Visit note: maker of rack-mounted LTO tape libraries, sold from storage dealers' catalogues.

They need a robot picker for their 8U, 96-slot library. It works in the aisle between two magazine walls, fetches a cartridge, reads its barcode and loads it into a drive at the aisle's end. Volume is 2,000 a year. Dealers also stock it as a spare, so it must swap as one unit with hand tools.

**What it fits**
- Aisle 205 mm wide; 352 mm clear from floor to lid. The steel floor may be tapped anywhere. The magazines pull out, so the walls carry nothing. The drives pull out too, which opens that end of the aisle from floor to lid.
- Cartridge 102.0 x 105.4 x 21.5 mm, 0.2 kg; rate for 0.3 kg. Side notches start 10.2 mm from its near face. Each slot leaves 7 mm free beside it for the first 16 mm.
- Seated cartridges, in slots and drives, have their near face 104 mm from the robot's centre.
- Twelve rows a side, undersides 28 to 303 mm above the floor. Four columns, the furthest 370 mm back from the drive position.
- 12 V, 20 W at most, with a serial line and a stop line, on a 10-way flat cable of 1.0 mm pitch.

**What it must do**
- Push or pull with 12 N at any slot.
- Accept slots up to 1 mm out of place.
- Move any cartridge to any drive within 25 s, 100,000 times.
- Stop all drives when the stop line opens or power fails. The tray may then sink at no more than 5 mm/s.
- Work at 10 to 35 °C and up to 80% humidity.
- Weigh under 2.5 kg and cost under €220 to make.

The maker assembles and tests in house. It buys from moulders, casters, press shops, sheet-metal and machining shops, extruders, spring and cable makers, and board assemblers.

---

**What the aisle and the top row dictate**

1. **Turning circle.** A cartridge drawn in until its near face is 20 mm behind the turning axis has its far corners at √(51² + 85.4²) = 99.5 mm. I give the cage and tray a radius of 101 in the 102.5 available. From 20 behind to 104 ahead is 124 mm. A slot 1 mm too deep asks for 125, and the sled's play takes up to 0.6 at the top row. The slider's stroke is 127, which leaves 1.4 for what the cage flexes.

2. **The load that counts is a push, not a weight.** I rate the slider at 15 N for the 12 asked; its motor pulls out at 25.5 N. At the top the hooks are 303 mm above the turntable's underside, which makes 4.5 N m rated and 7.7 N m at worst.

**What turns, and what it stands on**

3. **The whole cage turns.** Turning only the tray would be lighter, but the tray already fills the circle and leaves 1.5 mm a side for fixed posts. A mast behind the circle would carry the tray on an arm over 100 mm long. So the posts turn too, on a sled.

4. **A flat stack.** The lowest cartridge lies at 28 mm. Sled plate, turntable and tray floor, each 2 mm thick, lie at 4, 16 and 20 mm, and the tray's ribs end at 25.

5. **A preloaded turning bearing.** Even the whole robot's 18 N of weight on a 39 mm radius would resist only 0.7 N m, so a loose pivot would rock. Two disc springs press the turntable on to a 65 x 90 needle thrust bearing with 219 N: 219 x 39 mm = 8.5 N m, above the 7.7. That force never rests, and plastic would creep under it, so sled and turntable are aluminium. Zinc would add about 0.3 kg (80 cm³ of plate x 4 g/cm³).

6. **Track in the middle of the floor.** The walls can't carry rails. Four acetal shoes slide on the floor, and six claws run under a T-shaped strip with 0.1 mm of play. A full 25.5 N at the top puts about 65 N on one claw. The strip's lip then sees 65 x 1.5 / (10 x 1.6² / 6) = 23 MPa, where acetal yields at about 65. Fatigue at the lip's sharp root is left to the life test.

**Lifting level and staying level**

7. **A rack on each side, one shaft between.** With one rack, 6 N lifted 65 mm off centre would press the tray's side stops, 29 mm high, against the columns with 13 N at each end and add some 5 N of drag. A cross shaft drives a 60-tooth wheel at each column instead. Sprung plungers hold the tray's shoes against the same groove faces, loaded or empty.

8. **Tray and columns in glass-filled PBT.** The tray has 0.5 mm of side play in all. Filled nylon swells about 0.3% in damp air: 0.4 mm across the tray, and 0.9 mm along the 308 mm racks.

9. **Stopping.** The stop line cuts the motors' supply, and a relay shorts the lift motor as a brake.

**Taking hold of a cartridge**

10. **Hooks in the notches.** Friction rollers would need a steady squeeze to pull 12 N. Two 1 mm stainless hooks reach 1.9 mm into the notches. A spring closes them, so holding takes no power; an oval cam opens them 3.5 mm each, to 1.6 mm clear of the cartridge.

11. **Lead-ins for misplaced slots.** The tray's lip drops to almost 1.5 mm below the ribs. The guides flare from 0.7 to 3 mm of room a side, and the hook tips are bevelled by 0.7. The lip strip has a notch for the slider's pinion, which would otherwise meet it after 125.4 of the 127 mm.

**Five drives within 20 W and the price**

12. Brush motors with magnet encoders drive the long axes: at 11.6 s an exchange the lift runs about 320 h in its life, which doesn't justify brushless motors. Slider and gripper have short strokes between hard stops, so steppers do without encoders. I allow 8% loss a mesh.

| Axis | Needs | Gives |
|---|---|---|
| Sled | 2.8 kg x 9.81 x 0.2 = 5.5 N | 1.5 mN m x 64 x 0.72 / 7.2 mm = 9.5 N |
| Turn | 0.05 friction + 0.05 acceleration = 0.1 N m | 1.2 mN m x 208 x 0.78 = 0.19 N m |
| Lift | 6 N weight + 4 N plunger drag | 1.5 mN m x 320 x 0.66 / 15 mm = 21 N |
| Slider | 12 N + 1 N friction | 15 N rated |
| Cam | 18 mN m spring + 10 friction | 4 mN m x 14.7 x 0.85 = 50 mN m |

13. **Cables.** The feed is the 10-way cable of 1.0 mm pitch asked for, and rolls along the floor. Fifteen wires pass under the thrust bearing and wind round the pivot. A 20-way ribbon hangs to the tray in a loop of 8 mm radius, and a 14-way one follows the slider in a bend of about 6 mm.

**Making it, at 2,000 a year**

- Sled and turntable: die-cast A380 with 2° of draft; bearing bores, pin holes and screw holes are machined afterwards.
- Tray and columns: moulded PBT-GF30. Floor rack: moulded PA6-GF30. Guide strip, shoes, gears and slider body: moulded acetal. Slider cover, top stop and ribbon clip: PC-ABS.
- Rear wall, top plate and post covers: 1 mm galvanised steel, laser-cut and bent. Press tools for sheets this large would not pay.
- Hooks and lip strip: stainless, cut and formed.
- One step gear serves six places, one brass pinion eight and one headed pin eleven, which saves tools.
- Shafts, tie rod and pivot bush: turned. Motor plate and keeper: flat galvanised steel, laser-cut. Hook spring and circuit boards: made to drawing.
- Bought: motors, bearings, disc springs, sensors, barcode engine, cables, screws.

**Putting it together**

1. Fit encoders and pinions to the motors.
2. Build the slider: hooks, spring, cam, board, motor plate, gears, cover.
3. Build the tray: lip, lift gears, shoes, board, tie rod, then slider and keeper.
4. Build the sled: bush, shoes, drive, ring gear, board, thrust bearing.
5. Press the ball bearing into the turntable and lay the disc springs on it, since they won't pass the tray's hole later. Lay the tray on top, bring in both columns with their wheels on the same tooth, then add turning gears, rear wall and post covers.
6. Set the cage on the sled and tighten the pivot screw through the tray's 18 mm hole. Add the top plate and test on the bench.
7. In the library, run the robot on to the strip, then fit the floor rack and plug in the feed.

**The brief, point by point**

- **Aisle 205:** met. A cartridge trailing in the hooks and lying to one side reaches 101.4 mm, which leaves 1.1 a side.
- **Height 352:** met, 349.6 over the top plate's hem.
- **Rows 28 to 303, columns to 370:** met. The ribs travel from 25 to 310 and the sled 400. Rows more than 25.9 apart on average wouldn't fit.
- **Seated at 104:** to be tested at the top row. The slider reaches 107, less what the cage flexes at 12 N, 0.1 of the claws' play sideways and, at the top, about 0.5 of rocking (0.1 x 319 / 67) from their play in height. That is the price of a sled that slides freely. A slot 1 mm too deep needs 105, which a stroke of 125 would miss at every row. With 127 the top row gets 107 - 0.1 - 0.5 = 106.4, so the flex, which is still to be measured, may take 1.4. To fetch, the controller sends the slider out only 125, which keeps the hooks within the slot's 16 mm of free room even if the slot is empty. Where a cartridge seats sooner, the stepper slips and finds its place again at the home sensor.
- **12 N, 0.3 kg:** met, 15 N rated. At the drives the sled holds against the push with about 4 N of friction and its motor's 9.5 N.
- **Slots 1 mm out:** met by geometry when taking a cartridge, almost 1.5 mm in height and more sideways. Putting one back into a deep slot is what the last 2 mm of the stroke are for; it also depends on the cage's flex and the slot's mouth, and is to be tested.
- **25 s:** met by calculation, about 21 s: two lifts of 5.8 s, four slider strokes of 2.1 s and the hooks.
- **20 W:** not shown yet. The sled, turn and lift motors move only with the slider home, at up to 12.8 W if the steppers are then off. With the slider out, both steppers take 12 W and the three held motors at most 5.3 W, at their current limits; electronics add about 2. That makes 19.3, so the electronics' draw must be added up before release; if it exceeds 2.7 W, the two steppers must take turns.
- **Stop:** the drives lose their supply. The tray's sinking, estimated at under 1 mm/s, is to be tested.
- **100,000 exchanges, barcode reading:** to be tested; the brushes are the likeliest limit.
- **Climate:** PBT is chosen for it; the slotted strip and rack may grow. To be tested.
- **Under 2.5 kg:** estimated at 1.8, perhaps 2.1; to be weighed.
- **Swap as one unit:** met. With the drives out, the robot slides off the strip at that end, but the rack's nine screws must come out first, since its end stops hold the sled. The robot has to be moved along once to uncover them all.
- **€220:** not costed. Shared gears and pins, brush motors and untooled sheet metal serve it.

design.py (build123d, millimetres) builds the pieces and their assembly, and ends with product, the parts list, where each made piece names the folder of its shop programs. Its other words: bodies: what moves as one, the first standing still; joins: how the copies of a body hold; joints: a tree, each at 0 in the pose drawn; stops: copies that meet at the end of a range; couples: gears, screws, belts and cables; followers: pushed along until they touch; springs: their two ends; cables: drawn only; order: each copy with the way it comes from, and how far; show: about six seconds of the product at work; stands: false if it is held, hung or bolted down; mounted: what a wall, door or bench holds; part_of: the larger machine; in_place: wound, tied or threaded where it sits; carries: the load of its use; yearly: how many are made in a year; spec: the ratings, loads, sizes and flows of such a product; turn: leaves its place by turning; drives: what moves each axis; tools: tool points with their payload. Part 1 of 4:

FILE: design.py
"""Cartridge robot of an 8U LTO tape library: sled, turntable, lift, slider and gripper."""

from math import acos, atan2, cos, degrees, dist, pi, radians, sin, sqrt, tan

from build123d import *


# ---- Shop sizes
WALL, THIN, RIB = 2, 1.8, 1.5
DRAFT, CAST_DRAFT, SHUT_DRAFT, NO_DRAFT = 0.6, 2, 3.5, 3  # degrees; in plastics, walls up to 3 high go without
WALL_R, RIB_R, EDGE_BREAK = WALL / 2, RIB / 2, 0.2  # the roots of moulded walls and ribs, and the edges of the cage's sheets
SHEET, BEND_R, CAST_R, LEAD_IN, SLIP = 1, 1, 0.8, 0.3, 0.2
BOARD_T, RIBBON_T = 1.6, 0.3
PILOT_S, PILOT_M, PILOT_L, PILOT_CAST = 1.75, 2, 2.3, 1.9  # for thread-forming screws 2.2, 2.5 and 2.9, and for 2.2 in aluminium
CLEAR_S, CLEAR_M, CLEAR_L = 2.4, 2.8, 3.4
BOSS_S, BOSS_L, CLINCH_D = 4.6, 6, 4.2
SINK_M2, SINK_M, SINK_M3 = 4.4, 5.1, 6.8

# ---- Levels above the library floor
TRACK_H, SLED_Z, DECK_TOP = 3.6, 4, 15.4
BASE_Z, TRAY_Z, RIB_TOP, ROOF_Z = 16, 20, 25, 346
SLED_TOP, DECK_Z = SLED_Z + WALL, DECK_TOP - THIN
BASE_TOP, TRAY_TOP = BASE_Z + WALL, TRAY_Z + WALL

# ---- Travels
SLED_RUN, TURN, LIFT, REACH, CAM_TURN = 400, 95, 285, 127, 90

# ---- Gearing
FINE, COARSE, PRESSURE, SHIFT, BACKLASH = 0.5, 0.8, 20, 0.3, 0.05
PINION_N, WHEEL_N, SLIDE_N, CAM_N, CLIMB_N, SLED_N, RING_N = 12, 48, 56, 44, 60, 18, 156
FACE, STEP, LONG_STEP, END_PLAY = 2.5, 3, 6.2, 0.1
GEAR_H = FACE + STEP
PIN_D, PIN_L, PIN_HEAD_D, PIN_HEAD_H, DOWEL_L = 2, 10.5, 4.5, 0.6, 16
JOURNAL_D, JOURNAL_L = 2.5, GEAR_H + 2 * END_PLAY
GEAR_BORE, DOWEL_BORE, PINION_SEAT, PIN_SEAT, DOWEL_SEAT = 2.6, 2.1, 2.02, 1.98, 2.03
SHAFT_D, SHAFT_BAR, HUB_D, TIGHT = 3, 4, 5, 0.03
STAGE, SLIDE_STAGE, CAM_STAGE, CLIMB_STAGE = (FINE * (PINION_N + n) / 2 for n in (WHEEL_N, SLIDE_N, CAM_N, CLIMB_N))

# ---- Motors: cans with a pilot and two M2 holes in the face
MOTOR_D, SLIDE_MOTOR_D, MOTOR_FLATS, DRIVE_L, TURN_L, STEPPER_L = 20, 25, 15.4, 25, 17, 14.5
MOTOR_PILOT, MOTOR_SCREWS, SHAFT_OUT, PINION_AT = 8, 14, 5.2, 2.1
TERMINAL_X, TERMINAL_D, MAGNET_D, MAGNET_T, MAGNET_GAP = 6.2, 1, 12, 2, 2
ENCODER_W, ENCODER_TAB, ENCODER_HOLE = 16, 13, 3


def toward(at, length, angle):
    return at[0] + length * cos(radians(angle)), at[1] + length * sin(radians(angle))


def bearing(a, b):
    return degrees(atan2(b[1] - a[1], b[0] - a[0]))


def between(a, b, from_a, from_b, side):
    """The centre of the gear that meshes with those at a and b."""
    span = dist(a, b)
    return toward(a, from_a, bearing(a, b) + side * degrees(acos((from_a**2 + span**2 - from_b**2) / (2 * from_a * span))))


# ---- The library's guide strip and floor rack
STRIP_W, STRIP_STEM, STRIP_LIP_Z, STRIP_Y = 14, 9, 2, (-60, 506)
STRIP_PITCH, STRIP_MARK_N, STRIP_FRONT_N = 27.5, 16, 5
FIXING_D, FIXING_HOLE, FIXING_Z, FIXING_SLIDE, RACK_FIXINGS = 6, 3.6, 1.6, 3, 9  # for shoulder screws DIN 923 M2.5 x 1.6: shoulder 3.5, head 5.5 x 1.5
FLOOR_RACK_X, FLOOR_RACK_BACK, FLOOR_RACK_FOOT, RACK_FOOT_T, END_STOP_H = 70, 73, 82, 2.4, 6.3
FEED_X, FEED_W, FEED_ANCHOR_Y, FEED_CLAMP_Y = -18, 11, 320, 113

# ---- Sled
SLED_R, SLED_ARM_W, SLED_RIB_Z, SLED_BOSS_Z, SLED_TAIL, SLED_WING = 55, 16, 1, 2.5, (-12, 47, 40, 106), (-28, -8, 85, 118)
GEARBOX_X, GEARBOX_Y, GEARBOX_R = (46, 100), (51, 98), 4
SLED_MOTOR = (91, 80)
SLED_GEAR_1 = toward(SLED_MOTOR, STAGE, 170)
SLED_GEAR_3 = (FLOOR_RACK_X - COARSE * SLED_N / 2, 67)
SLED_GEAR_2 = between(SLED_GEAR_1, SLED_GEAR_3, STAGE, STAGE, -1)
SLED_GEARS, SLED_PLANES = [SLED_GEAR_1, SLED_GEAR_2, SLED_GEAR_3], [DECK_Z - 0.9 - k * STEP for k in range(3)]
SLED_SHOES, SHOE_D, SHOE_PEG, SHOE_HEAD = [(x, y) for y in (-32, 42) for x in (-60, 60)], 8, 3.8, 5.4
CLAW_Y, CLAW_L, CLAW_PLAY, CLAW_Z = (-52, 52, 98), 10, 0.1, 0.4
SECTOR_AT, RING_RIM, RING_T, RING_TOP, RING_LUG_R, PEG_D = 199, (54.5, 59.4), 3, 9.8, 50, 2.5
RING_SCREWS = [toward((0, 0), RING_LUG_R, SECTOR_AT + a) for a in (-74, -30, 30, 90)]  # their tips pass beside the floor socket
RING_PEGS = [toward((0, 0), RING_LUG_R, a) for a in (109, 254)]
LUG_AT, LUG_R, LUG_W, LUG_Z, STOP_T = 45, (47.5, 54), 3, 13.2, 3.5
SENSOR_EAR, SENSOR_T, SENSOR_WINDOW, STRIP_SENSOR_Z, TURN_SENSOR_Z = 9, 2, 5, 7.5, 9
SLED_SENSORS, TURN_SENSOR = [(0, 64 + k * STRIP_PITCH / 2) for k in range(2)], toward((0, 0), sum(LUG_R) / 2, LUG_AT)
SLED_BOARD, SLED_BOARD_AT, SLED_BOARD_Z, SLED_BOARD_HOLES = (52, 21), (-2, 96), 8.5, [(-22.5, -7), (14, 0)]

# ---- The turn axis's bearings
# Two disc springs under the pivot's washer press the turntable, through a ball bearing, on to a needle thrust bearing with 219 N.
# That holds the cage flat against 219 N x 39 mm = 8.5 N m; the slider's rated push at the top row is 4.5 N m.
THRUST_BORE, THRUST_D, THRUST_H, RACE_T = 65, 90, 5, 1  # AXK 6590 between two washers AS 6590
PIVOT_D, PIVOT_OD, PIVOT_H, PIVOT_FLANGE, PIVOT_RING, PIVOT_Z, PIVOT_BORE = 10, 19, 5, (21, 1), 12.6, 12, 18.99  # F6800 in a bore 19 M7
DISC_BORE, DISC_D, DISC_T, DISC_FITTED = 10.2, 20, 0.5, 0.825  # DIN 2093 C 20, 1.15 high when free
THRUST_Z, SPIGOT_D, SPIGOT_TOP, SEAT_R, WELL_FLOOR = BASE_Z - THRUST_H, THRUST_BORE - SLIP, 14, 44, 6.5
BUSH_Z, BUSH_HEAD, BUSH_SEAT, BUSH_D, BUSH_HOLLOW, PIVOT_CHAMFER, WASHER_D = 4.1, (13, 1.2), 10.04, 9.99, (6, 5), 0.5, 16
BUSH_BOSS, BUSH_BOSS_TOP, BUSH_TOP, FLANGE_SEAT = 16, PIVOT_Z - 0.5, PIVOT_Z + PIVOT_H + 2 * DISC_FITTED, PIVOT_Z + PIVOT_H - PIVOT_FLANGE[1]

# ---- Turntable
BASE_R, BASE_REAR_R, BASE_W, BASE_FRONT = 97, 100.5, 165, -77
RIM_T, RIM_TOP, RIM_MOUTH, RIM_REAR = 2.8, 39, 59.5, 38
NUB_ANGLE, TRAY_PADS = -40, [(x, y) for x in (-40, 40) for y in (-50, 36)]
TURN_MOTOR = (-67.6, -49.3)
TURN_GEAR_2 = toward((0, 0), COARSE * (RING_N + PINION_N) / 2, SECTOR_AT)
TURN_GEAR_1 = between(TURN_MOTOR, TURN_GEAR_2, STAGE, STAGE, 1)
TURN_PLANES = [BASE_Z - 0.2 - k * STEP for k in range(2)]
HUB_PLATE_Z, HUB_BOSS, HUB_RECESS, HOME_PIN, KEY_H = 14.5, 26, 22, (3.5, 22.5), 2.5
LOOP_SLOT, GROMMET_LIP, LOOP_R, LOOP_NOTCH = (-9.5, 9.5, 19.5, 24.5), 0.5, 20, (22, 8)  # the way of the harness up from the sled

# ---- Rear wall, columns, posts and top plate
CAGE_X, REAR_Y, REAR_FLAT, FACET, FACET_ANGLES, FLANK_FRONT = 74, 94, 35, 25.5, (28, 48), -6
FACET_Z, FACET_CUT = (54, 342), (33, 60)
WINDOW_Z, WINDOW_H, WINDOW_PITCH, WINDOW_Y, WINDOW_R = 92, 63, 79, (36, 60), 3
LEFT_LOW, LEFT_HIGH, LEFT_HIGH_FROM, LEFT_WINDOW = 86, 302, 16, (13, 17)
TAB_Z, TAB_FRONT, TAB_SCREWS = 19, 82.5, [(-22, 87.5), (22, 87.5)]
LANCE_X, LANCE_Z = (6, 18), (89, 95)
COLUMN_X, COLUMN_IN, COLUMN_Y = CAGE_X - SHEET, 60, (-28, 34)
GROOVE_Y, GROOVE_W, LIFT_RACK_IN, LIFT_RACK_Z = -2, 6, 65.3, (24, 332)
LUG_SCREWS, LUG_BOSS, LUG_PILOT = [(40.5, 84 + k * WINDOW_PITCH) for k in range(4)], 2.2, 1.6
FLANK_SCREWS, POST_SCREWS = [(9, 46 + k * 129) for k in range(3)], [(-17, 82 + k * 114) for k in range(3)]  # the lower two of each
END_SCREW_X, END_SCREW_Y, END_BLOCK, FLANK_BOSS_X = 68.2, (-15, 9), 11, 64
COLUMN_SCREWS = [(side * END_SCREW_X, y) for side in (-1, 1) for y in END_SCREW_Y]
CAP_PEG, COLUMN_GATE, COLUMN_GATE_D = (END_SCREW_X, -25.5), (9, 192), 5
FOOT_Y, FOOT_Z, GUSSET_Y, CAP_Y, CAP_T = -35.5, (22, 46, 62.5), -49, (-30.5, -21), 3
POST_Y, POST_FACE, POST_HOLES, VENT_D = (-30, -8), (14, 12), [(68, 231), (68, 326)], 2
ROOF_FRONT, ROOF_NOSE, ROOF_SHOULDER, HEM_L, FLANGE_Z = -58, 37.5, -31, 7, 334
ROOF_SCREW, FACET_SCREW, FACET_TAB, FLANGE_HOLE = (10, 339), (7.5, 339), (2, 14), (26, 87)
ROOF_SLOTS, ROOF_SLOT, ROOF_HOLE = [(49, -36, 45), (52, 55, -45)], (8, 2), (56.5, 1.5)
STOP_X, STOP_Y, STOP_SCREW, STOP_GAP = (-62, -50), (60, 74), (-56, 67), 1
RIBBON_X, RIBBON_W, CLIP_Z, CLIP_SPAN, CLIP_DEEP, CLIP_FOOT, CLIP_BAR = -16.5, 21, 190, 28, 6, (4.4, 9), 5
FOLD_Y = REAR_Y - SHEET - RIBBON_T - WALL - 0.7
CONTROLLER, CONTROLLER_Z, CONTROLLER_Y = (77, 60), 60, 90
CONTROLLER_HOLES = [(28, 22), (28, -12), (-28, -24), (-28, 13)]
BASE_RIBBON_X, BASE_RIBBON_W, BASE_RIBBON_FRONT = 23, 9, -66

# ---- Tray
CARTRIDGE_W = 102  # LTO cartridge, 102.0 x 105.4 x 21.5
TRAY_X, TRAY_REAR, TRAY_CORNER, SIDE_TOP, CHEEK_TOP, CHEEK_Y = 58, 81, 76, 43, 50, 44
SIDE_SLOPE = ((-74, 26), (-57, SIDE_TOP))
LIP, LIP_W, LIP_SETBACK, LIP_Z, RAMP_ANGLE, RAMP_X = ((27, -96), (49, -85)), 6.5, 3.2, 23.8, 25, 31.5
LIP_PEGS, LIP_PEG_D = [(s * x, y) for s in (-1, 1) for x, y in ((32.6, -88.4), (42.6, -83.4))], 2
GUIDE_X, GUIDE_TOP, GUIDE_END, GUIDE_FLARE = CARTRIDGE_W / 2 + 0.7, 29.5, 44, ((-66, 0), (-75, 2.3))
GUSSETS, GUSSET_TOP, SLIDE_RIBS, RIB_END, RIB_NOSE = (-62, -41, -20, 22), 27, (-46, -21, 10, 46), 62, (2, 0.6)
ACCESS_D, SLOT_X, CHANNEL_X, CHANNEL_Z = 18, 26, (15, 29), 22.5
POCKET_X, POCKET_W, POCKET_Y, POCKET_Z = -2.5, 14, (-97, -91), (21, 22.5)
FLEX_X, FLEX_W, FLEX_BENDS, FLEX_T, FLEX_EYE, FLEX_EYE_D = -14, 9, (-72, -60, 8, 25), 0.2, (-4, -81), 3
FLEX_TAIL_X, FLEX_TAIL_W, FLEX_TAIL_Y = 2.6, 3.5, (58, 70)  # 6 ways at 0.5
LIFT_SHOE_Z, LIFT_SHOE_H, LIFT_SHOE_L, LIFT_STAKE, LIFT_PEG, LIFT_PEG_HEAD, EAR_TOP = 25, 7, 8, 21, 3.3, (4.8, 0.6), 52
LIFT_SHOE_SPAN = ROOF_Z - LIFT - LIFT_SHOE_Z - LIFT_SHOE_H / 2  # the shoes' tops are the lift's upper stops
SHOE_FACE = TRAY_X + (LIFT_SHOE_Z + LIFT_STAKE - TRAY_TOP) * tan(radians(DRAFT))
# The plungers tip the tray the way its load does, until the upper pads lie on the front of their grooves and the lower on the rear; so leant, the shoes hold it level.
SHOE_LEAN, PLUNGER_AT, PLUNGER_SEAT, PLUNGER, PLUNGER_COLLAR, PLUNGER_BALL = 0.3, 4.5, 2.3, (3, 3.4), (3.5, 0.6), (2.4, 0.27)
SHOE_PEGS = [toward((GROOVE_Y, LIFT_SHOE_Z + LIFT_SHOE_SPAN / 2), along - LIFT_SHOE_SPAN / 2, 90 + SHOE_LEAN) for along in (0, LIFT_STAKE)]
CROSS_SHAFT, TIE_ROD, BRACKET_X = (67, 44), (73, 44), 47.6
LIFT_MOTOR = (73, 32)
LIFT_GEAR = (LIFT_MOTOR[0] - STAGE, LIFT_MOTOR[1])
SIDE_GEAR = toward(CROSS_SHAFT, STAGE, 195)
CLIMB_WHEEL = toward(SIDE_GEAR, CLIMB_STAGE, 190)
LIFT_RACK_Y = CLIMB_WHEEL[0] - FINE * (CLIMB_N / 2 - SHIFT)
INNER_PLANE, OUTER_PLANE, SHOULDER_X, SIDE_PLAY = 50, 62.5, 62.1, 0.25
BUSH_OD, BUSH_L, BUSH_FLANGE, BUSH_FLANGE_T = 5, 4, 7, 0.8
LIFT_SENSOR = (-46.5, 68)
TRAY_BOARD, TRAY_BOARD_AT, TRAY_BOARD_Y, TRAY_BOARD_HOLES, TRAY_LUG_W, TRAY_LUG_L = (64, 32), (-18.5, 36.6), 78, [(-27.6, -9.1), (27.6, -9.1)], 4.4, 4
CLAMP_Y, CLAMP_Z, CLAMP_W, CLAMP_LEVEL, HANG_R = 68, (27.5, 31.5), 25, 1.3, 8  # the lift ribbon's clamp and rolling loop
CLAMP_FACE = CLAMP_Y - (sum(CLAMP_Z) / 2 - TRAY_TOP) * tan(radians(DRAFT))

# ---- Slider
SLIDER_X, SLIDER_Y, RUNNER_X, RUNNER_END = (-49.5, 48.5), (20, 63.9), GUIDE_X - 0.4, 43.4
SLIDER_FLOOR, PLATE_Z, COVER_TOP = RIB_TOP + RIB, 41.5, 49.5
APRON_X, APRON_LOW, APRON_TOP, APRON_WINDOW, GROOVES_X = 39, 32.2, 38.6, (17, 23), (21, 27, 33)
SLIDE_MOTOR, GRIP_MOTOR = (-6.3, 50.9), (-37.7, 52.1)
OUT_GEAR, CAM = (21.5, 39.6), (-24.5, 34.6)
SLIDE_GEAR, GRIP_GEAR = between(SLIDE_MOTOR, OUT_GEAR, SLIDE_STAGE, STAGE, 1), between(GRIP_MOTOR, CAM, STAGE, CAM_STAGE, 1)
TRAY_RACK_X = OUT_GEAR[0] - FINE * (PINION_N / 2 + SHIFT)
UPPER_PLANE, LOWER_PLANE, OUT_PINION_Z, DOWEL_Z = PLATE_Z + PINION_AT + FACE, 40, 22.4, 31.5
SHAFT_BUSH_Z = (OUT_PINION_Z + STEP + END_PLAY, LOWER_PLANE - 2 * FACE - END_PLAY)
CAM_MINOR, HOOK_STROKE, CAM_SEAT_Z, PINION_ROOM, GUARD_R, GUARD_ARC = 6.7, 3.5, 29, 8.2, 13.2, (68, 104)
KEEL, KEEL_D, KEEPER_Z, KEEPER_Y = [(22.4, 48), (22.4, 57.5)], 5, 21.3, (43.6, 62)
SLOT_Y, CHANNEL_Y = (OUT_GEAR[1] - PINION_ROOM / 2 - REACH, KEEL[1][1] + KEEL_D / 2 + 0.5), (KEEPER_Y[0] - REACH, KEEPER_Y[1])
SKID_RIB, SKID_Y, SKID_L, SKID_Z, SKID_PLAY = SLIDE_RIBS[2], (38.5, 69.5), 10, 23, 0.1
HOOK_Y, HOOK_Z, HOOK_X, HOOK_TIP, HOOK_TAIL = 22.4, (30, 38.5), CARTRIDGE_W / 2 + 0.7, (49.1, 7.5, 34.5), (39, 37.2)
HOOK_PLAY, HOOK_BEVEL, HOOK_RIBS, HOOK_RESTS = 0.15, 0.7, (-38.5, -9.4, 15, 36), (-1.5, 15, 36, 47.7)
HOOK_STEP = 1.8  # from the low tail to the back's full height, which stays under the cover's ribs through the whole stroke
TONGUE_X, FLAG_X, FLAG_Z, FLAG_L = (-44.5, -4.5), (27, 31), 27.5, 7.5  # the left hook's guide and the right hook's flag
SPRING_AT, SPRING_D, SPRING_WIRE, SPRING_COILS, SPRING_FREE, SPRING_TENSION = (26.9, 31.6), 4.4, 0.4, 16, 11, 0.5  # wound in, N; it pulls with 1 N shut and 2.6 N open
PLATE_FRONT, PLATE_ARM, PLATE_SCREWS = 39.9, (31.5, 38), [(-45.5, 39.9), (24.7, 60.6)]
PLATE_PEG, PLATE_POST_D = (-19, 60), 3  # it places the motors' pinions to their gears
PLATE_NOTCH = [(35.5, PLATE_ARM[1]), (34, 46), (28, 52.5), (24, 53.5), (24, 57.5), (28, 57.5), (28, SLIDER_Y[1])]
COVER_X, COVER_REAR, COVER_NOTCH, COVER_SCREWS = (-49, 39), 53.4, (-39, 35.4), [(-44, 29.4), (43.5, 34.4)]
COVER_LEG, COVER_LEG_D = (-11.3, 41.4), 2.6
READER_X, READER_Z, READER_Y, LAMP_SPAN, LAMP_Z, READER_SCREW = -2.5, 40.7, 29.3, 30, 44.2, (1.5, 35.6)
LABEL, LABEL_AT = (54, 12.5), (-3, 30)
SLIDER_BOARD, SLIDER_BOARD_AT, SLIDER_BOARD_Z, SLIDER_BOARD_HOLES = (19.2, 23.8), (37.2, 50.3), 32, [(-6.8, -8.8), (-6.8, 8.8)]
GRIP_SENSOR, GRIP_SENSOR_Z, HOME_SENSOR, HOME_SENSOR_Z, FOIL, FOIL_Z = (28.5, 27.7), 31.5, (36, 45), 29.5, 6, 24
SLIDER_RIBBON_X, SLIDER_RIBBON_W, SLIDER_RIBBON_Z, SLIDER_BEND_X, LINTEL_Z = 39.9, 7.5, 38, -48, 47.5

# ---- Sockets on the boards
FLAT_SOCKET_H, SIDE_SOCKET_H, PLUG_H, SOCKET_SETBACK = 1, 1.5, 4.3, 1
ENCODER_SOCKET, SLED_MOTOR_SOCKET, SLED_SENSOR_SOCKET, LOOP_SOCKET_Z = 10, -2, -8, 51
LIFT_SOCKET_Z, FLEX_SOCKET_Z, SLIDER_SOCKET_X, LIFT_MOTOR_SOCKET_X, LIFT_SENSOR_SOCKET = 30.5, 29, 4, 8.4, (-37, 31)
SLIDER_MOUTH_Y, SLIDER_SOCKETS = 61.9, [(4.8, -8.9), (4.3, -3.7), (-2.6, 1.5), (5.3, 1.5)]  # reader, 5 ways; sensors, 6; slider and gripper steppers, 4 each


# ---- Sketches and features
def outline(*points):
    with BuildSketch() as sketch:
        Polygon(*points, align=None)
    return sketch.sketch


def rect(x0, x1, y0, y1, r=0):
    with BuildSketch() as sketch:
        with Locations(((x0 + x1) / 2, (y0 + y1) / 2)):
            RectangleRounded(abs(x1 - x0), abs(y1 - y0), r) if r else Rectangle(abs(x1 - x0), abs(y1 - y0))
    return sketch.sketch


def pad(at, w, h, r=0):
    return rect(at[0] - w / 2, at[0] + w / 2, at[1] - h / 2, at[1] + h / 2, r)


def discs(d, *centres):
    with BuildSketch() as sketch:
        with Locations(*(centres or [(0, 0)])):
            Circle(d / 2)
    return sketch.sketch


def both(points):
    """Half an outline, followed by its mirror image about the y axis."""
    return [*points, *((-x, y) for x, y in reversed(points))]


def moved(points, by):
    return [(x + by[0], y + by[1]) for x, y in points]


def parallel(points, by):
    """The polyline that runs at a distance to the left of the given one."""
    ways = [bearing(a, b) for a, b in zip(points, points[1:])]
    turns = [(a, (b - a + 180) % 360 - 180) for a, b in zip([ways[0], *ways], [*ways, ways[-1]])]
    return [toward(p, by / cos(radians(turn / 2)), way + turn / 2 + 90) for p, (way, turn) in zip(points, turns)]


def band(points, width, r=None):
    """A strip along a centre line; with r, its corners are bends of that inside radius."""
    left, right = parallel(points, width / 2), parallel(points, -width / 2)
    face = outline(*right, *reversed(left)).face()
    for k in range(1, len(points) - 1) if r else ():
        turns_left = (bearing(points[k], points[k + 1]) - bearing(points[k - 1], points[k])) % 360 < 180
        for corner, inside in ((left[k], turns_left), (right[k], not turns_left)):
            face = face.fillet_2d(r if inside else r + width, [face.vertices().sort_by_distance(corner)[0]])
    return face


def pull(sketch, start, end, plane=Plane.XY, draft=DRAFT, mode=Mode.ADD, r=0):
    """Extrudes a sketch from start to end along the plane's normal, drafts its sides toward the end, and rounds the end's edges with r."""
    root = plane.offset(start)
    way = root.z_dir if end > start else -root.z_dir
    solids = [extrude(root * face, abs(end - start), way, mode=Mode.PRIVATE).solid() for face in sketch.faces()]
    if draft >= CAST_DRAFT or draft and abs(end - start) > NO_DRAFT + 1e-6:
        solids = [s.draft([f for f in s.faces() if abs(f.normal_at().dot(way)) < 0.5], Plane(root.origin, z_dir=way), draft) for s in solids]
    if r:
        solids = [s.fillet(r, s.faces().sort_by(Axis(root.origin, way))[-1].edges()) for s in solids]
    add(solids, mode=mode)


def pocket(sketch, start, end, plane=Plane.XY):
    pull(sketch, start, end, plane, mode=Mode.SUBTRACT)


def pierce(sketch, start, end, plane=Plane.XY):
    pull(sketch, start, end, plane, 0, Mode.SUBTRACT)


def cast(sketch, start, end, r=0):
    pull(sketch, start, end, draft=CAST_DRAFT, r=r)


def cored(sketch, start, end, r=0):
    pull(sketch, start, end, draft=2 * CAST_DRAFT, mode=Mode.SUBTRACT, r=r)


def foot_edges(part, sketch, level):
    """The edges along which a feature of that outline stands on its face."""
    foot = Pos(0, 0, level) * sketch.wire()
    return [edge for edge in part.edges() if foot.distance_to(edge @ 0.5) < 0.01]


def roots(part, level, way=(0, 0, 1)):
    """The sharp inside corners in which walls and ribs stand on the floor at that level; they rise along way."""
    way = Vector(way)
    height = lambda face: face.center().dot(way) - level * sum(way)
    floor = {edge for face in part.faces() if abs(height(face)) < 1e-6 for edge in face.edges()}
    return ShapeList(edge for face in part.faces() if height(face) > 1e-6 for edge in face.edges() if edge in floor and face.normal_at(edge @ 0.5).dot(way) < 0.5)


def break_edges(part, shielded=lambda edge: False):
    """A sheet that is too large to tumble is brushed on both sides, which breaks its cut edges. The holes for clinch nuts stay square."""
    sides = {}
    for face in part.faces():
        for edge in face.edges():
            sides.setdefault(edge, []).append(face.normal_at(edge @ 0.5))
    cut = [edge for edge, normals in sides.items() if edge.length > 3 * SHEET and normals[0].get_angle(normals[-1]) > 60]
    chamfer([edge for edge in cut if not shielded(edge) and not (edge.is_closed and abs(2 * edge.radius - CLINCH_D) < 0.01)], EDGE_BREAK)


def seat(at, level, way=1, angle=0, plane=Plane.XY):
    """A place on a plane: +z along its normal or against it, +x at the angle."""
    return plane.location * Pos(*at, level) * Rot(0, 0, angle) * Rot(0 if way > 0 else 180, 0, 0)


def spin(*points, mode=Mode.ADD, at=(Location(),)):
    """Revolves a profile of (radius, z) about z."""
    solid = revolve(Plane.XZ * outline(*points), Axis.Z, mode=Mode.PRIVATE)
    add([place * solid for place in at], mode=mode)


def countersink(places, head, hole, length, sunk=0):
    """Countersunk holes; each place's +z points out of the face."""
    cone = [(head / 2, -sunk)] if sunk else []
    spin((0, -length), (hole / 2, -length), (hole / 2, -sunk - (head - hole) / 2), *cone, (head / 2, 0), (0, 0), mode=Mode.SUBTRACT, at=places)


def teeth(module, count, shift=0, first=0, last=None):
    """Involute teeth, the first on +x; with first and last, only that sector, closed through the centre."""
    pitch_r, alpha = module * count / 2, radians(PRESSURE)
    base_r, tip_r, root_r = pitch_r * cos(alpha), pitch_r + module * (1 + shift), pitch_r - module * (1.25 - shift)
    involute = lambda r: tan(acos(base_r / r)) - acos(base_r / r)
    half = lambda r: degrees((module * (pi / 2 + 2 * shift * tan(alpha)) - BACKLASH) / (2 * pitch_r) + involute(pitch_r) - involute(max(r, base_r)))
    low = max(base_r, root_r)
    flank = (low, low + 0.45 * (tip_r - low), tip_r)
    runs = []
    for k in range(first, count if last is None else last + 1):
        at = lambda r, side: Vector(*toward((0, 0), r, 360 * k / count + side * half(r)))
        foot = [[at(root_r, side)] if root_r < base_r - 0.05 else [] for side in (-1, 1)]
        runs += [foot[0], [at(r, -1) for r in flank], [at(r, 1) for r in reversed(flank)], foot[1]]
    runs = [run for run in runs if run] + ([] if last is None else [[Vector(0, 0)]])
    edges = []
    for run, following in zip(runs, runs[1:] + runs[:1]):
        edges += [Edge.make_three_point_arc(*run)] if len(run) == 3 else []
        edges.append(Edge.make_line(run[-1], following[0]))
    return Face(Wire(edges))


def rack_teeth(module, gap_at, start, end):
    """Corners (along, above the pitch line) of a rack's teeth between start and end, with a gap at gap_at."""
    pitch, slope = pi * module, tan(radians(PRESSURE))
    tip, root = pitch / 4 + BACKLASH / 2 + module * slope, pitch / 4 + BACKLASH / 2 - 1.25 * module * slope
    gaps = [gap_at + k * pitch for k in range(int((start - gap_at) / pitch), int((end - gap_at) / pitch) + 1)]
    return [(g + a, h * module) for g in gaps for a, h in ((-tip, 1), (-root, -1.25), (root, -1.25), (tip, 1))]


def train(angle, *meshes):
    """The angles at which gears stand in mesh, from the output back: each mesh is (wheel's centre, its teeth, pinion's centre)."""
    angles = [angle]
    for wheel, count, pinion in meshes:
        way = bearing(wheel, pinion)
        angles.append((way + 180 + 180 / PINION_N - (angles[-1] - way) * count / PINION_N) % 360)
    return angles


def motor_screws(at, angle=90):
    return [toward(at, side * MOTOR_SCREWS / 2, angle) for side in (-1, 1)]


def motor_seat(at, level, way, thickness, plane=Plane.XY):
    """Pilot hole and two countersunk holes for a motor; level is the face that the screws enter, way points out of it."""
    pierce(discs(MOTOR_PILOT + 0.1, at), level, level - way * thickness, plane)
    countersink([seat(p, level, way, plane=plane) for p in motor_screws(at)], SINK_M2, 2.2, thickness)


def sensor_screw(at, angle=0):
    return toward(at, SENSOR_EAR, angle)


def drafted(height):
    """How far a moulded wall has drawn in at that height."""
    return height * tan(radians(DRAFT))


# ---- The library's track
# The strip's bright screws are the marks that the sled's sensors read. The two sensors stand half a pitch apart,
# and so do the two screws under them at home: nowhere else do both see one.
STRIP_SCREWS = [*((0, SLED_SENSORS[0][1] - k * STRIP_PITCH) for k in reversed(range(STRIP_FRONT_N))), *((0, SLED_SENSORS[1][1] + k * STRIP_PITCH) for k in range(STRIP_MARK_N))]
RACK_Y = (GEARBOX_Y[0] - 10, GEARBOX_Y[1] + SLED_RUN + 10)
RACK_SCREWS = [((FLOOR_RACK_BACK + FLOOR_RACK_FOOT) / 2, RACK_Y[0] + 17 + k * (RACK_Y[1] - RACK_Y[0] - 34) / (RACK_FIXINGS - 1)) for k in range(RACK_FIXINGS)]


def fixings(places, d):
    """The middle one is round and places the moulding; the others are slots, in which it grows and shrinks on the steel floor."""
    middle = len(places) // 2
    with BuildSketch() as sketch:
        with Locations(places[middle]):
            Circle(d / 2)
        with Locations(*places[:middle], *places[middle + 1:]):
            SlotCenterToCenter(FIXING_SLIDE, d, 90)
    return sketch.sketch


def make_guide_strip():
    with BuildPart() as strip:
        pull(rect(-STRIP_W / 2, STRIP_W / 2, *STRIP_Y, 3), STRIP_LIP_Z, TRACK_H)
        pull(rect(-STRIP_STEM / 2, STRIP_STEM / 2, STRIP_Y[0] + WALL, STRIP_Y[1] - WALL), STRIP_LIP_Z, 0)
        pocket(fixings(STRIP_SCREWS, FIXING_D), TRACK_H, FIXING_Z)
        pierce(fixings(STRIP_SCREWS, FIXING_HOLE), 0, FIXING_Z)
    return strip.part


def make_floor_rack():
    front, rear = GEARBOX_Y[0], GEARBOX_Y[1] + SLED_RUN
    row = [(FLOOR_RACK_X - h, y) for y, h in rack_teeth(COARSE, SLED_GEAR_3[1], front + 6, SLED_GEAR_3[1] + SLED_RUN + 10)]
    row = row[1:-1]
    with BuildPart() as rack:
        pull(rect(FLOOR_RACK_BACK - RIB, FLOOR_RACK_FOOT, *RACK_Y), 0, RACK_FOOT_T)
        pull(outline((FLOOR_RACK_BACK, row[0][1]), (FLOOR_RACK_BACK, row[-1][1]), *reversed(row)), 0, TRACK_H, draft=0)
        for y in (front - WALL / 2, rear + WALL / 2):  # the sled's end stops
            pull(rect(FLOOR_RACK_BACK, FLOOR_RACK_FOOT - 1, y - WALL / 2, y + WALL / 2), RACK_FOOT_T, END_STOP_H)
        pocket(fixings(RACK_SCREWS, FIXING_D), RACK_FOOT_T, FIXING_Z)
        pierce(fixings(RACK_SCREWS, FIXING_HOLE), 0, FIXING_Z)
    return rack.part


def make_floor_socket():
    with BuildPart() as socket:
        pull(pad((0, 0), FEED_W + 5, 6), 0, WALL)
        pierce(rect(-FEED_W / 2, FEED_W / 2, 2.5, 3), 0.5, WALL - 0.5)
    return socket.part


def make_feed_clamp():
    level = SLED_BOARD_Z + BOARD_T + FLAT_SOCKET_H - SLED_TOP
    with BuildPart() as clamp:
        pull(pad((0, 0), FEED_W + 4, 8, 1), 0, level + RIB, draft=0)
        pierce(pad((0, level), FEED_W, 1) + rect(-FEED_W / 2, FEED_W / 2, 1, level - RIB), -5, 5, Plane.XZ)
    return clamp.part


# ---- Sled
def gearbox_outline(inset=0):
    return rect(GEARBOX_X[0] + inset, GEARBOX_X[1] - inset, GEARBOX_Y[0] + inset, GEARBOX_Y[1] - inset, GEARBOX_R - inset)


def claws(inner, outer, length):
    return Sketch([rect(side * inner, side * outer, y - length / 2, y + length / 2) for side in (-1, 1) for y in CLAW_Y])


def claw_windows():
    return claws(STRIP_STEM / 2 - 0.5, CLAW_X + (SLED_TOP - STRIP_LIP_Z) * tan(radians(CAST_DRAFT)), CLAW_L + 1)


def loop_notch(wider=0):
    return pad((LOOP_NOTCH[0], SEAT_R / 2 + 5), LOOP_NOTCH[1] + wider, SEAT_R - 10)


def seat_hollow(wider=0):
    """The thrust bearing's seat is a channel, open below."""
    return discs(2 * (SEAT_R - WALL) + wider) - discs(SPIGOT_D - wider) - loop_notch(2 * WALL - wider)


CLAW_X = STRIP_W / 2 + CLAW_PLAY
STRIP_SENSOR_SCREWS, TURN_SENSOR_SCREW = [sensor_screw(at) for at in SLED_SENSORS], sensor_screw(TURN_SENSOR, LUG_AT - 90)
SLED_POSTS = moved(SLED_BOARD_HOLES, SLED_BOARD_AT)
SLED_PILOTS = [(RING_SCREWS, SLED_TOP), (STRIP_SENSOR_SCREWS, STRIP_SENSOR_Z), ([TURN_SENSOR_SCREW], TURN_SENSOR_Z), (SLED_POSTS, SLED_BOARD_Z)]


def sled_casting():
    """Cast in aluminium, since it bears the pivot's springs for life and the cage's lean at each push"""
    arms = [Rot(0, 0, bearing((0, 0), at)) * rect(0, dist((0, 0), at) + SLED_ARM_W / 2, -SLED_ARM_W / 2, SLED_ARM_W / 2, 6) for at in SLED_SHOES]
    ribs = [Rot(0, 0, bearing((0, 0), at)) * rect(SEAT_R - WALL, dist((0, 0), at) - SHOE_D / 2 - 0.5, -RIB, RIB, 1) for at in SLED_SHOES]
    nose, web = pad((0, CLAW_Y[0]), -2 * SLED_TAIL[0], CLAW_L + 6, 2), rect(GEARBOX_X[0], SLED_SHOES[3][0] + 4, SLED_TAIL[2], GEARBOX_Y[0] + GEARBOX_R)
    with BuildPart() as sled:
        cast(discs(2 * SLED_R) + arms + nose + web + rect(*SLED_TAIL, 2) + rect(*SLED_WING, 2) + gearbox_outline(), SLED_Z, SLED_TOP)
        cast(Sketch(ribs), SLED_Z, SLED_RIB_Z)
        # gearbox, open below, with the motor on its deck
        cast(gearbox_outline(), SLED_Z, DECK_TOP, CAST_R)
        cored(gearbox_outline(THIN), SLED_Z, DECK_Z, CAST_R)
        cast(discs(BOSS_S, SLED_GEAR_1), DECK_TOP, DECK_TOP + STEP)
        for at, level in zip(SLED_GEARS, SLED_PLANES):
            cast(discs(BOSS_S, at), DECK_Z, level + END_PLAY)
        # claws under the lips of the guide strip, each below a window
        cast(claws(STRIP_STEM / 2 + 0.5, CLAW_X + CLEAR_S, CLAW_L), SLED_Z, CLAW_Z)
        pull(claw_windows(), SLED_TOP, STRIP_LIP_Z - CLAW_PLAY, draft=CAST_DRAFT, mode=Mode.SUBTRACT)
        # seat and spigot of the thrust bearing, and the well in which the harness winds
        cast(discs(2 * SEAT_R), SLED_TOP, THRUST_Z)
        fillet(foot_edges(sled, discs(2 * SEAT_R), SLED_TOP), CAST_R)
        spin((0, THRUST_Z), (SPIGOT_D / 2, THRUST_Z), (SPIGOT_D / 2, SPIGOT_TOP - 0.5), (SPIGOT_D / 2 - 0.5, SPIGOT_TOP), (0, SPIGOT_TOP))
        cored(discs(SPIGOT_D - 2 * RIB), SPIGOT_TOP, WELL_FLOOR, CAST_R)
        cored(loop_notch() & discs(2 * SEAT_R + 4), SPIGOT_TOP, WELL_FLOOR)
        cored(seat_hollow(), SLED_Z, THRUST_Z - WALL, CAST_R)
        # seat of the pivot bush
        cast(discs(BUSH_BOSS), WELL_FLOOR, BUSH_BOSS_TOP)
        fillet(foot_edges(sled, discs(BUSH_BOSS), WELL_FLOOR), CAST_R)
        cored(discs(BUSH_HEAD[0] + 0.6), SLED_Z, BUSH_Z + BUSH_HEAD[1])
        cored(discs(PIVOT_D - 0.8), BUSH_BOSS_TOP, BUSH_Z + BUSH_HEAD[1])
        # ring gear's pegs and bosses, and the turntable's two stops
        cast(discs(PEG_D, *RING_PEGS), SLED_TOP, SLED_TOP + WALL)
        cast(discs(BOSS_S, *RING_SCREWS), SLED_Z, SLED_BOSS_Z)
        face = LUG_W / 2 - (BASE_Z - SLED_TOP) * tan(radians(CAST_DRAFT))
        cast(Sketch([Rot(0, 0, LUG_AT + side * TURN) * rect(*LUG_R, side * face, side * (face + STOP_T)) for side in (-1, 1)]), SLED_TOP, BASE_Z - 0.5)
        # sensors and board
        for places, top in SLED_PILOTS[1:]:
            cast(discs(BOSS_S, *places), SLED_TOP, top)
        cored(Sketch([pad(at, SENSOR_WINDOW, SENSOR_WINDOW, 0.8) for at in SLED_SENSORS]), SLED_TOP, SLED_Z)
    return sled.part


def make_sled():
    with BuildPart() as sled:
        add(sled_casting())
        pierce(discs(PIVOT_D), SLED_Z, BUSH_BOSS_TOP)
        motor_seat(SLED_MOTOR, DECK_Z, -1, THIN)
        pierce(discs(PIN_SEAT, *SLED_GEARS), SLED_Z, DECK_TOP + STEP)
        for places, top in SLED_PILOTS:
            pierce(discs(PILOT_CAST, *places), 0, top)
        countersink([seat(at, SLED_TOP) for at in SLED_SHOES], SHOE_HEAD, SHOE_PEG + SLIP, WALL)
    return sled.part


def sled_shoe(*peg_end):
    with BuildPart() as shoe:
        spin((1, 0), (SHOE_D / 2 - 1.2, 0), (SHOE_D / 2, 1.2), (SHOE_D / 2, SLED_Z), (SHOE_PEG / 2, SLED_Z), *peg_end, (1, peg_end[-1][1]))
    return shoe.part


def make_sled_shoe():
    """Its hollow peg is heat-staked into a countersink of the sled."""
    return sled_shoe((SHOE_PEG / 2, SLED_TOP - (SHOE_HEAD - SHOE_PEG) / 2), (SHOE_HEAD / 2, SLED_TOP))


def make_ring_gear():
    """A gear sector on lugs; a tooth gap lies at SECTOR_AT, where the pinion stands at mid-travel."""
    half = round((TURN + 7) * RING_N / 360)
    sector = Rot(0, 0, SECTOR_AT + 180 / RING_N) * teeth(COARSE, RING_N, -SHIFT, -half, half - 1)
    lugs = [Rot(0, 0, bearing((0, 0), at)) * rect(RING_LUG_R - 3.5, RING_RIM[0] + 3, -3.5, 3.5, 2) for at in RING_SCREWS + RING_PEGS]
    with BuildPart() as ring:
        pull((sector & discs(2 * RING_RIM[1])) - discs(2 * RING_RIM[0]) + lugs, SLED_TOP, SLED_TOP + RING_T)
        pierce(discs(CLEAR_S, *RING_SCREWS) + discs(PEG_D + SLIP, *RING_PEGS), SLED_TOP, SLED_TOP + RING_T)
        pull(sector - discs(2 * RING_RIM[1] - 1), SLED_TOP, RING_TOP, draft=0)
    return ring.part


PIVOT_L, PIVOT_SEAT_L, DRILL_POINT = BUSH_TOP - BUSH_Z, BUSH_BOSS_TOP - BUSH_Z, 118
BUSH_PROFILE = [(BUSH_D / 2 - PIVOT_CHAMFER, PIVOT_L), (BUSH_D / 2, PIVOT_L - PIVOT_CHAMFER), (BUSH_D / 2, PIVOT_SEAT_L), (BUSH_SEAT / 2, PIVOT_SEAT_L - LEAD_IN),
                (BUSH_SEAT / 2, BUSH_HEAD[1]), (BUSH_HEAD[0] / 2, BUSH_HEAD[1]), (BUSH_HEAD[0] / 2, 0)]


def make_pivot_bush():
    """Pressed into the sled from below, up to its head; its knurl keeps it from turning with the pivot screw."""
    r, depth = BUSH_HOLLOW[0] / 2, BUSH_HOLLOW[1]
    with BuildPart() as bush:
        spin(*BUSH_PROFILE, (r, 0), (r, depth), (0, depth + r / tan(radians(DRILL_POINT / 2))), (0, PIVOT_L))
        pierce(discs(3), 0, PIVOT_L)  # M3 through
    return bush.part


# ---- Gears, pins and shafts
def bore(d, length):
    """A hole through a hub, with a lead-in at each end."""
    spin((0, 0), (d / 2 + LEAD_IN, 0), (d / 2, LEAD_IN), (d / 2, length - LEAD_IN), (d / 2 + LEAD_IN, length), (0, length), mode=Mode.SUBTRACT)


def gear(count, pinion=None, length=STEP, hole=GEAR_BORE):
    """A moulded wheel with a dished web, and a pinion or a hub on it."""
    root_d = FINE * (count - 2.5 - 2 * SHIFT)
    with BuildPart() as wheel:
        pull(teeth(FINE, count, -SHIFT), 0, FACE)
        pocket(discs(root_d - 3.2) - discs(pinion.bounding_box().size.X + 1 if pinion else HUB_D + 3), FACE, RIB)
        pull(pinion or discs(HUB_D), FACE, FACE + length, draft=0)
        bore(hole, FACE + length)
    return wheel.part


def make_step_gear():
    return gear(WHEEL_N, teeth(FINE, PINION_N, SHIFT))


def make_long_step_gear():
    return gear(WHEEL_N, teeth(FINE, PINION_N, SHIFT), LONG_STEP, DOWEL_BORE)


def make_slide_gear():
    return gear(SLIDE_N, teeth(FINE, PINION_N, SHIFT), LONG_STEP, DOWEL_BORE)


def make_turn_gear():
    return gear(WHEEL_N, teeth(COARSE, PINION_N, SHIFT))


def make_sled_gear():
    with BuildPart() as wheel:
        pull(teeth(FINE, WHEEL_N, -SHIFT), 0, FACE)
        pull(teeth(COARSE, SLED_N), FACE, GEAR_H, draft=0)
        pocket(discs(COARSE * (SLED_N - 2.5) - 3.2) - discs(HUB_D), GEAR_H, RIB)
        bore(GEAR_BORE, GEAR_H)
    return wheel.part


def make_spur_wheel():
    return gear(WHEEL_N, length=FACE, hole=SHAFT_D - TIGHT)


def make_climb_wheel():
    return gear(CLIMB_N)


def make_cam_gear():
    """A wheel with the oval cam that spreads the hooks, and a peg that meets the stops."""
    major = CAM_MINOR + HOOK_STROKE
    with BuildPart() as cam:
        pull(teeth(FINE, CAM_N, -SHIFT), 0, FACE)
        with BuildSketch(Plane.XY.offset(FACE)):
            Ellipse(major, CAM_MINOR)
            Ellipse(major - RIB, CAM_MINOR - RIB, mode=Mode.SUBTRACT)
            Circle(HUB_D / 2)
            Rectangle(2 * major - RIB, WALL)
        extrude(amount=STEP)
        pull(rect(3, 5.6, -WALL / 2, WALL / 2), GEAR_H, GEAR_H + STEP)
        bore(GEAR_BORE, GEAR_H)
    return cam.part


def make_pinion():
    with BuildPart() as pinion:
        pull(teeth(FINE, PINION_N, SHIFT), 0, STEP)
        pierce(discs(PIN_D), 0, STEP)
    return pinion.part


GEAR_PIN_PROFILE = [(0, -PIN_HEAD_H), (PIN_HEAD_D / 2 - 0.2, -PIN_HEAD_H), (PIN_HEAD_D / 2, 0.2 - PIN_HEAD_H), (PIN_HEAD_D / 2, 0), (JOURNAL_D / 2, 0),
                    (JOURNAL_D / 2, JOURNAL_L), (PIN_D / 2, JOURNAL_L), (PIN_D / 2, PIN_L - 0.5), (PIN_D / 2 - LEAD_IN, PIN_L), (0, PIN_L)]


def make_gear_pin():
    """Pressed home against its shoulder, it leaves the gear its end play."""
    with BuildPart() as pin:
        spin(*GEAR_PIN_PROFILE)
    return pin.part


def shaft_end(z, way):
    """The profile of a pinion's seat, from the shoulder at z."""
    tip = z + way * STEP
    return [(SHAFT_D / 2, z - way * 0.3), (SHAFT_D / 2 - 0.2, z), (PINION_SEAT / 2, z), (PINION_SEAT / 2, tip - way * 0.3), (PIN_D / 2 - 0.2, tip), (0, tip)]


WHEEL_SHOULDER = INNER_PLANE + GEAR_H - 2 * FACE
CROSS_SHAFT_END = [(SHAFT_BAR / 2, WHEEL_SHOULDER), (SHAFT_D / 2, WHEEL_SHOULDER), *shaft_end(SHOULDER_X, 1)]
CROSS_SHAFT_PROFILE = [*((r, -z) for r, z in reversed(CROSS_SHAFT_END)), *CROSS_SHAFT_END]
SLIDER_SHAFT_L = LOWER_PLANE - OUT_PINION_Z - STEP
SLIDER_SHAFT_PROFILE = [(0, -SLIDER_SHAFT_L), (SHAFT_D / 2 - 0.3, -SLIDER_SHAFT_L), (SHAFT_D / 2, 0.3 - SLIDER_SHAFT_L), *shaft_end(0, 1)]


def make_cross_shaft():
    with BuildPart() as shaft:
        spin(*CROSS_SHAFT_PROFILE)
    return shaft.part


def make_slider_shaft():
    with BuildPart() as shaft:
        spin(*SLIDER_SHAFT_PROFILE)
    return shaft.part


def rod(d, length):
    with BuildPart() as pin:
        Cylinder(d / 2, length, align=(Align.CENTER, Align.CENTER, Align.MIN))
        chamfer(pin.edges().filter_by(GeomType.CIRCLE), d / 10)
    return pin.part


TIE_ROD_L, TIE_SPIGOT = TRAY_X + BRACKET_X + drafted(TIE_ROD[1] - TRAY_TOP), 2
TIE_ROD_PROFILE = [(0, 0), (SHAFT_D / 2 - LEAD_IN, 0), (SHAFT_D / 2, LEAD_IN), (SHAFT_D / 2, TIE_ROD_L), (PINION_SEAT / 2, TIE_ROD_L),
                   (PINION_SEAT / 2, TIE_ROD_L + TIE_SPIGOT - LEAD_IN), (PIN_D / 2 - 0.2, TIE_ROD_L + TIE_SPIGOT), (0, TIE_ROD_L + TIE_SPIGOT)]


def make_tie_rod():
    """It slips through the left wall until its shoulder meets the motor bracket; only then does its knurled end bite."""
    with BuildPart() as tie:
        spin(*TIE_ROD_PROFILE)
    return tie.part


def make_dowel():
    return rod(PIN_D, DOWEL_L)


def make_shaft_bush():
    with BuildPart() as bush:
        inner = SHAFT_D / 2 + 0.02
        spin((inner, 0), (BUSH_FLANGE / 2, 0), (BUSH_FLANGE / 2, BUSH_FLANGE_T), (BUSH_OD / 2, BUSH_FLANGE_T), (BUSH_OD / 2, BUSH_L - 0.3), (BUSH_OD / 2 - 0.3, BUSH_L), (inner, BUSH_L))
    return bush.part


# ---- Turntable and cage
def base_outline(inset=0):
    half = BASE_W / 2 - inset
    return (discs(2 * (BASE_R - inset)) & rect(-half, half, -BASE_REAR_R, 0)) + (discs(2 * (BASE_REAR_R - inset)) & rect(-half, half, 0, BASE_REAR_R))

def turntable_casting():
    """Cast in aluminium, since the tall cage leans on it with all that the slider pushes."""
    with BuildPart() as base:
        cast(base_outline() & rect(-BASE_W, BASE_W, BASE_FRONT, REAR_Y), BASE_TOP, BASE_Z)
        rim = base_outline() - base_outline(RIM_T) - rect(-RIM_MOUTH, RIM_MOUTH, -BASE_W, 0) - rect(-RIM_REAR, RIM_REAR, 0, BASE_W)
        pull(rim, BASE_TOP, RIM_TOP, draft=CAST_DRAFT)
        fillet(foot_edges(base, base_outline(RIM_T), BASE_TOP), CAST_R)
        pierce(outline(*both([(RIM_MOUTH - 1, RIB_TOP), (RIM_MOUTH + 4, RIM_TOP + 1)])), -BASE_FRONT - 20, BASE_R, Plane.XZ)
        for end in (BASE_Z, BASE_Z + 7):
            pull(Rot(0, 0, NUB_ANGLE) * rect(BASE_R - WALL, BASE_R + WALL, -RIB, RIB), BASE_TOP, end, draft=CAST_DRAFT)
        # spigot of the thrust bearing, hub, gear bosses, and the stop lug, whose bare sole the home sensor sees
        spin((0, BASE_Z), (SPIGOT_D / 2, BASE_Z), (SPIGOT_D / 2, HUB_PLATE_Z + 0.5), (SPIGOT_D / 2 - 0.5, HUB_PLATE_Z), (0, HUB_PLATE_Z))
        cast(discs(HUB_BOSS), HUB_PLATE_Z, PIVOT_Z)
        cast(discs(BOSS_S, TURN_GEAR_1), BASE_TOP, BASE_TOP + STEP)
        for at, level in zip((TURN_GEAR_1, TURN_GEAR_2), TURN_PLANES):
            cast(discs(BOSS_S, at), BASE_Z, level + END_PLAY)
        cast(Rot(0, 0, LUG_AT) * rect(*LUG_R, -LUG_W / 2, LUG_W / 2), BASE_Z, LUG_Z)
        # rests of the tray, the bare pin that its home sensor sees, seats of the rear wall
        cast(discs(BOSS_S, *TRAY_PADS), BASE_TOP, TRAY_Z)
        cast(discs(HOME_PIN[0], LIFT_SENSOR), BASE_TOP, HOME_PIN[1])
        cast(discs(10, *TAB_SCREWS), BASE_TOP, TAB_Z)
        # keys, over which the columns' grooves slide home
        key_w, key_end = GROOVE_W / 2 - 0.05, COLUMN_X - WALL - 0.05
        cast(Sketch([rect(side * (COLUMN_IN + 1), side * key_end, GROOVE_Y - key_w, GROOVE_Y + key_w, 1) for side in (-1, 1)]), BASE_TOP, BASE_TOP + KEY_H)
        # cored holes for the pivot bearing and the harness
        cored(discs(HUB_RECESS), BASE_TOP, FLANGE_SEAT)
        cored(discs(PIVOT_OD - 0.8), FLANGE_SEAT, PIVOT_Z)
        cored(rect(*LOOP_SLOT, 1), BASE_TOP, HUB_PLATE_Z)
    return base.part


def make_turntable():
    with BuildPart() as base:
        add(turntable_casting())
        pierce(discs(PIVOT_BORE), PIVOT_Z, BASE_TOP)
        motor_seat(TURN_MOTOR, BASE_Z, -1, WALL)
        pierce(discs(PIN_SEAT, TURN_GEAR_1, TURN_GEAR_2), TURN_PLANES[1], BASE_TOP + STEP)
        countersink([seat(at, BASE_Z, -1) for at in TAB_SCREWS], SINK_M3, CLEAR_L, TAB_Z - BASE_Z)
        countersink([seat(at, BASE_Z, -1) for at in COLUMN_SCREWS], SINK_M, CLEAR_M, WALL)
    return base.part


GATE_SINK = COLUMN_GATE_D / 2 / tan(radians(DRILL_POINT / 2))


def column(gusset):
    """The right column: a back plate with the guide groove, the lift rack, a sloping foot and a cap."""
    side, back, (front, rear) = Plane.YZ, COLUMN_X - WALL, COLUMN_Y
    foot = [(CAP_Y[0], FOOT_Z[2]), (FOOT_Y, FOOT_Z[1]), (FOOT_Y, FOOT_Z[0])]
    plate = outline(*foot, (front, FOOT_Z[0]), (front, BASE_TOP), (rear, BASE_TOP), (rear, ROOF_Z), (CAP_Y[0], ROOF_Z), (CAP_Y[0], ROOF_Z - CAP_T), (front, ROOF_Z - CAP_T), (front, FOOT_Z[2]))
    plate += Sketch([rect(rear - 4, y + 3.5, z - 3.5, z + 3.5, 3) for y, z in LUG_SCREWS])
    if gusset:
        plate += outline((GUSSET_Y, FOOT_Z[0]), (FOOT_Y, FOOT_Z[0]), (FOOT_Y, FOOT_Z[1]), (GUSSET_Y, FOOT_Z[1] - 11))
    ribs = outline(*foot, (FOOT_Y + THIN, FOOT_Z[0]), (FOOT_Y + THIN, FOOT_Z[1] - 0.5), (CAP_Y[0] + 1, FOOT_Z[2] - 2.5), (front, FOOT_Z[2] - 2.5), (front, FOOT_Z[2]))
    ribs += rect(front, front + THIN, BASE_TOP, ROOF_Z) + rect(*CAP_Y, ROOF_Z - CAP_T, ROOF_Z)
    for way in (-1, 1):
        ribs += rect(GROOVE_Y + way * GROOVE_W / 2, GROOVE_Y + way * (GROOVE_W / 2 + THIN), BASE_TOP, ROOF_Z)
    row = [(LIFT_RACK_Y + h, z) for z, h in rack_teeth(FINE, CLIMB_WHEEL[1], *LIFT_RACK_Z)][1:-1]
    corners = lambda *span: roots(part, back, (-1, 0, 0)).filter_by_position(Axis.Y, *span)
    with BuildPart() as part:
        pull(plate, COLUMN_X, back, side)
        pull(ribs, back, COLUMN_IN, side)
        fillet(corners(FOOT_Y + 1, front - 0.1) + corners(front + 0.1, rear), WALL_R)
        ends = [rect(y - 2.6, y + 2.6, z, z + END_BLOCK) for y in END_SCREW_Y for z in (BASE_TOP, ROOF_Z - END_BLOCK)]
        pull(Sketch(ends), back, END_SCREW_X - 2.7, side)
        pull(discs(BOSS_L, *FLANK_SCREWS, *POST_SCREWS), back, FLANK_BOSS_X, side)
        pull(discs(BOSS_S, *LUG_SCREWS), back, back - LUG_BOSS, side)
        fillet(corners(front + 0.1, REAR_Y), RIB_R)
        pocket(discs(PILOT_L, *FLANK_SCREWS, *POST_SCREWS), COLUMN_X, FLANK_BOSS_X, side)
        pierce(discs(LUG_PILOT, *LUG_SCREWS), COLUMN_X, back - LUG_BOSS, side)
        screws = [(END_SCREW_X, y) for y in END_SCREW_Y]
        pocket(discs(PILOT_M, *screws), BASE_TOP, BASE_TOP + END_BLOCK - RIB)
        pocket(discs(PILOT_L, *screws), ROOF_Z, ROOF_Z - END_BLOCK + RIB)
        pull(discs(PEG_D, CAP_PEG), ROOF_Z - SHEET, ROOF_Z + SHEET)
        # the sprue's root lies in a dimple, clear of the rear wall, and a cone behind it keeps the wall
        gate = [seat(COLUMN_GATE, COLUMN_X, plane=side)]
        spin((0, -WALL), (COLUMN_GATE_D / 2 + 1, -WALL), (1, -WALL - GATE_SINK), (0, -WALL - GATE_SINK), at=gate)
        spin((0, 0), (COLUMN_GATE_D / 2, 0), (0, -GATE_SINK), mode=Mode.SUBTRACT, at=gate)
        pull(outline((LIFT_RACK_Y - 2.4, row[0][1]), *row, (LIFT_RACK_Y - 2.4, row[-1][1])), back, LIFT_RACK_IN, side, 0)
        fillet(corners(GROOVE_Y, rear).sort_by(SortBy.LENGTH)[-1], WALL_R)  # behind the rack
        if not gusset:
            mirror(about=Plane.YZ, mode=Mode.REPLACE)
    return part.part


def make_right_column():
    return column(True)


def make_left_column():
    return column(False)


def post(side, brushed=True):
    """The steel angle that covers and stiffens a column's front."""
    low, high, middle = FOOT_Z[2] + 0.2, ROOF_Z - CAP_T - 0.2, CAGE_X - SHEET / 2
    with BuildPart() as part:
        pull(band([(CAGE_X - POST_FACE[0], POST_Y[0] + SHEET / 2), (middle, POST_Y[0] + SHEET / 2), (middle, POST_Y[1])], SHEET, BEND_R), low, high, draft=0)
        taper = outline((CAGE_X - POST_FACE[0], low), (CAGE_X - POST_FACE[1], high), (CAGE_X - POST_FACE[0], high))
        pierce(taper, -POST_Y[0], -POST_Y[0] - SHEET, Plane.XZ)
        pierce(discs(CLEAR_L, *POST_SCREWS), CAGE_X, COLUMN_X, Plane.YZ)
        if side < 0:
            pierce(discs(VENT_D, *POST_HOLES), -POST_Y[0], -POST_Y[0] - SHEET, Plane.XZ)
            mirror(about=Plane.YZ, mode=Mode.REPLACE)
        if brushed:
            break_edges(part)
    return part.part


def make_right_post():
    return post(1)


def make_left_post():
    return post(-1)


CREASE_1 = (REAR_FLAT, REAR_Y)
CREASE_2 = toward(CREASE_1, FACET, -FACET_ANGLES[0])
CREASE_3 = (CAGE_X, CREASE_2[1] - (CAGE_X - CREASE_2[0]) * tan(radians(FACET_ANGLES[1])))
CLIP_SCREWS = [(RIBBON_X + side * CLIP_SPAN / 2, CLIP_Z) for side in (-1, 1)]
CONTROLLER_SCREWS = moved(CONTROLLER_HOLES, (0, CONTROLLER_Z))


def left_facet(crease, angle):
    """The plane of a left facet: x runs forward along it from the crease, y is the height."""
    way = Vector(*toward((0, 0), 1, 180 + angle))
    return Plane(origin=(-crease[0], crease[1], 0), x_dir=way, z_dir=way.cross(Vector(0, 0, 1)))
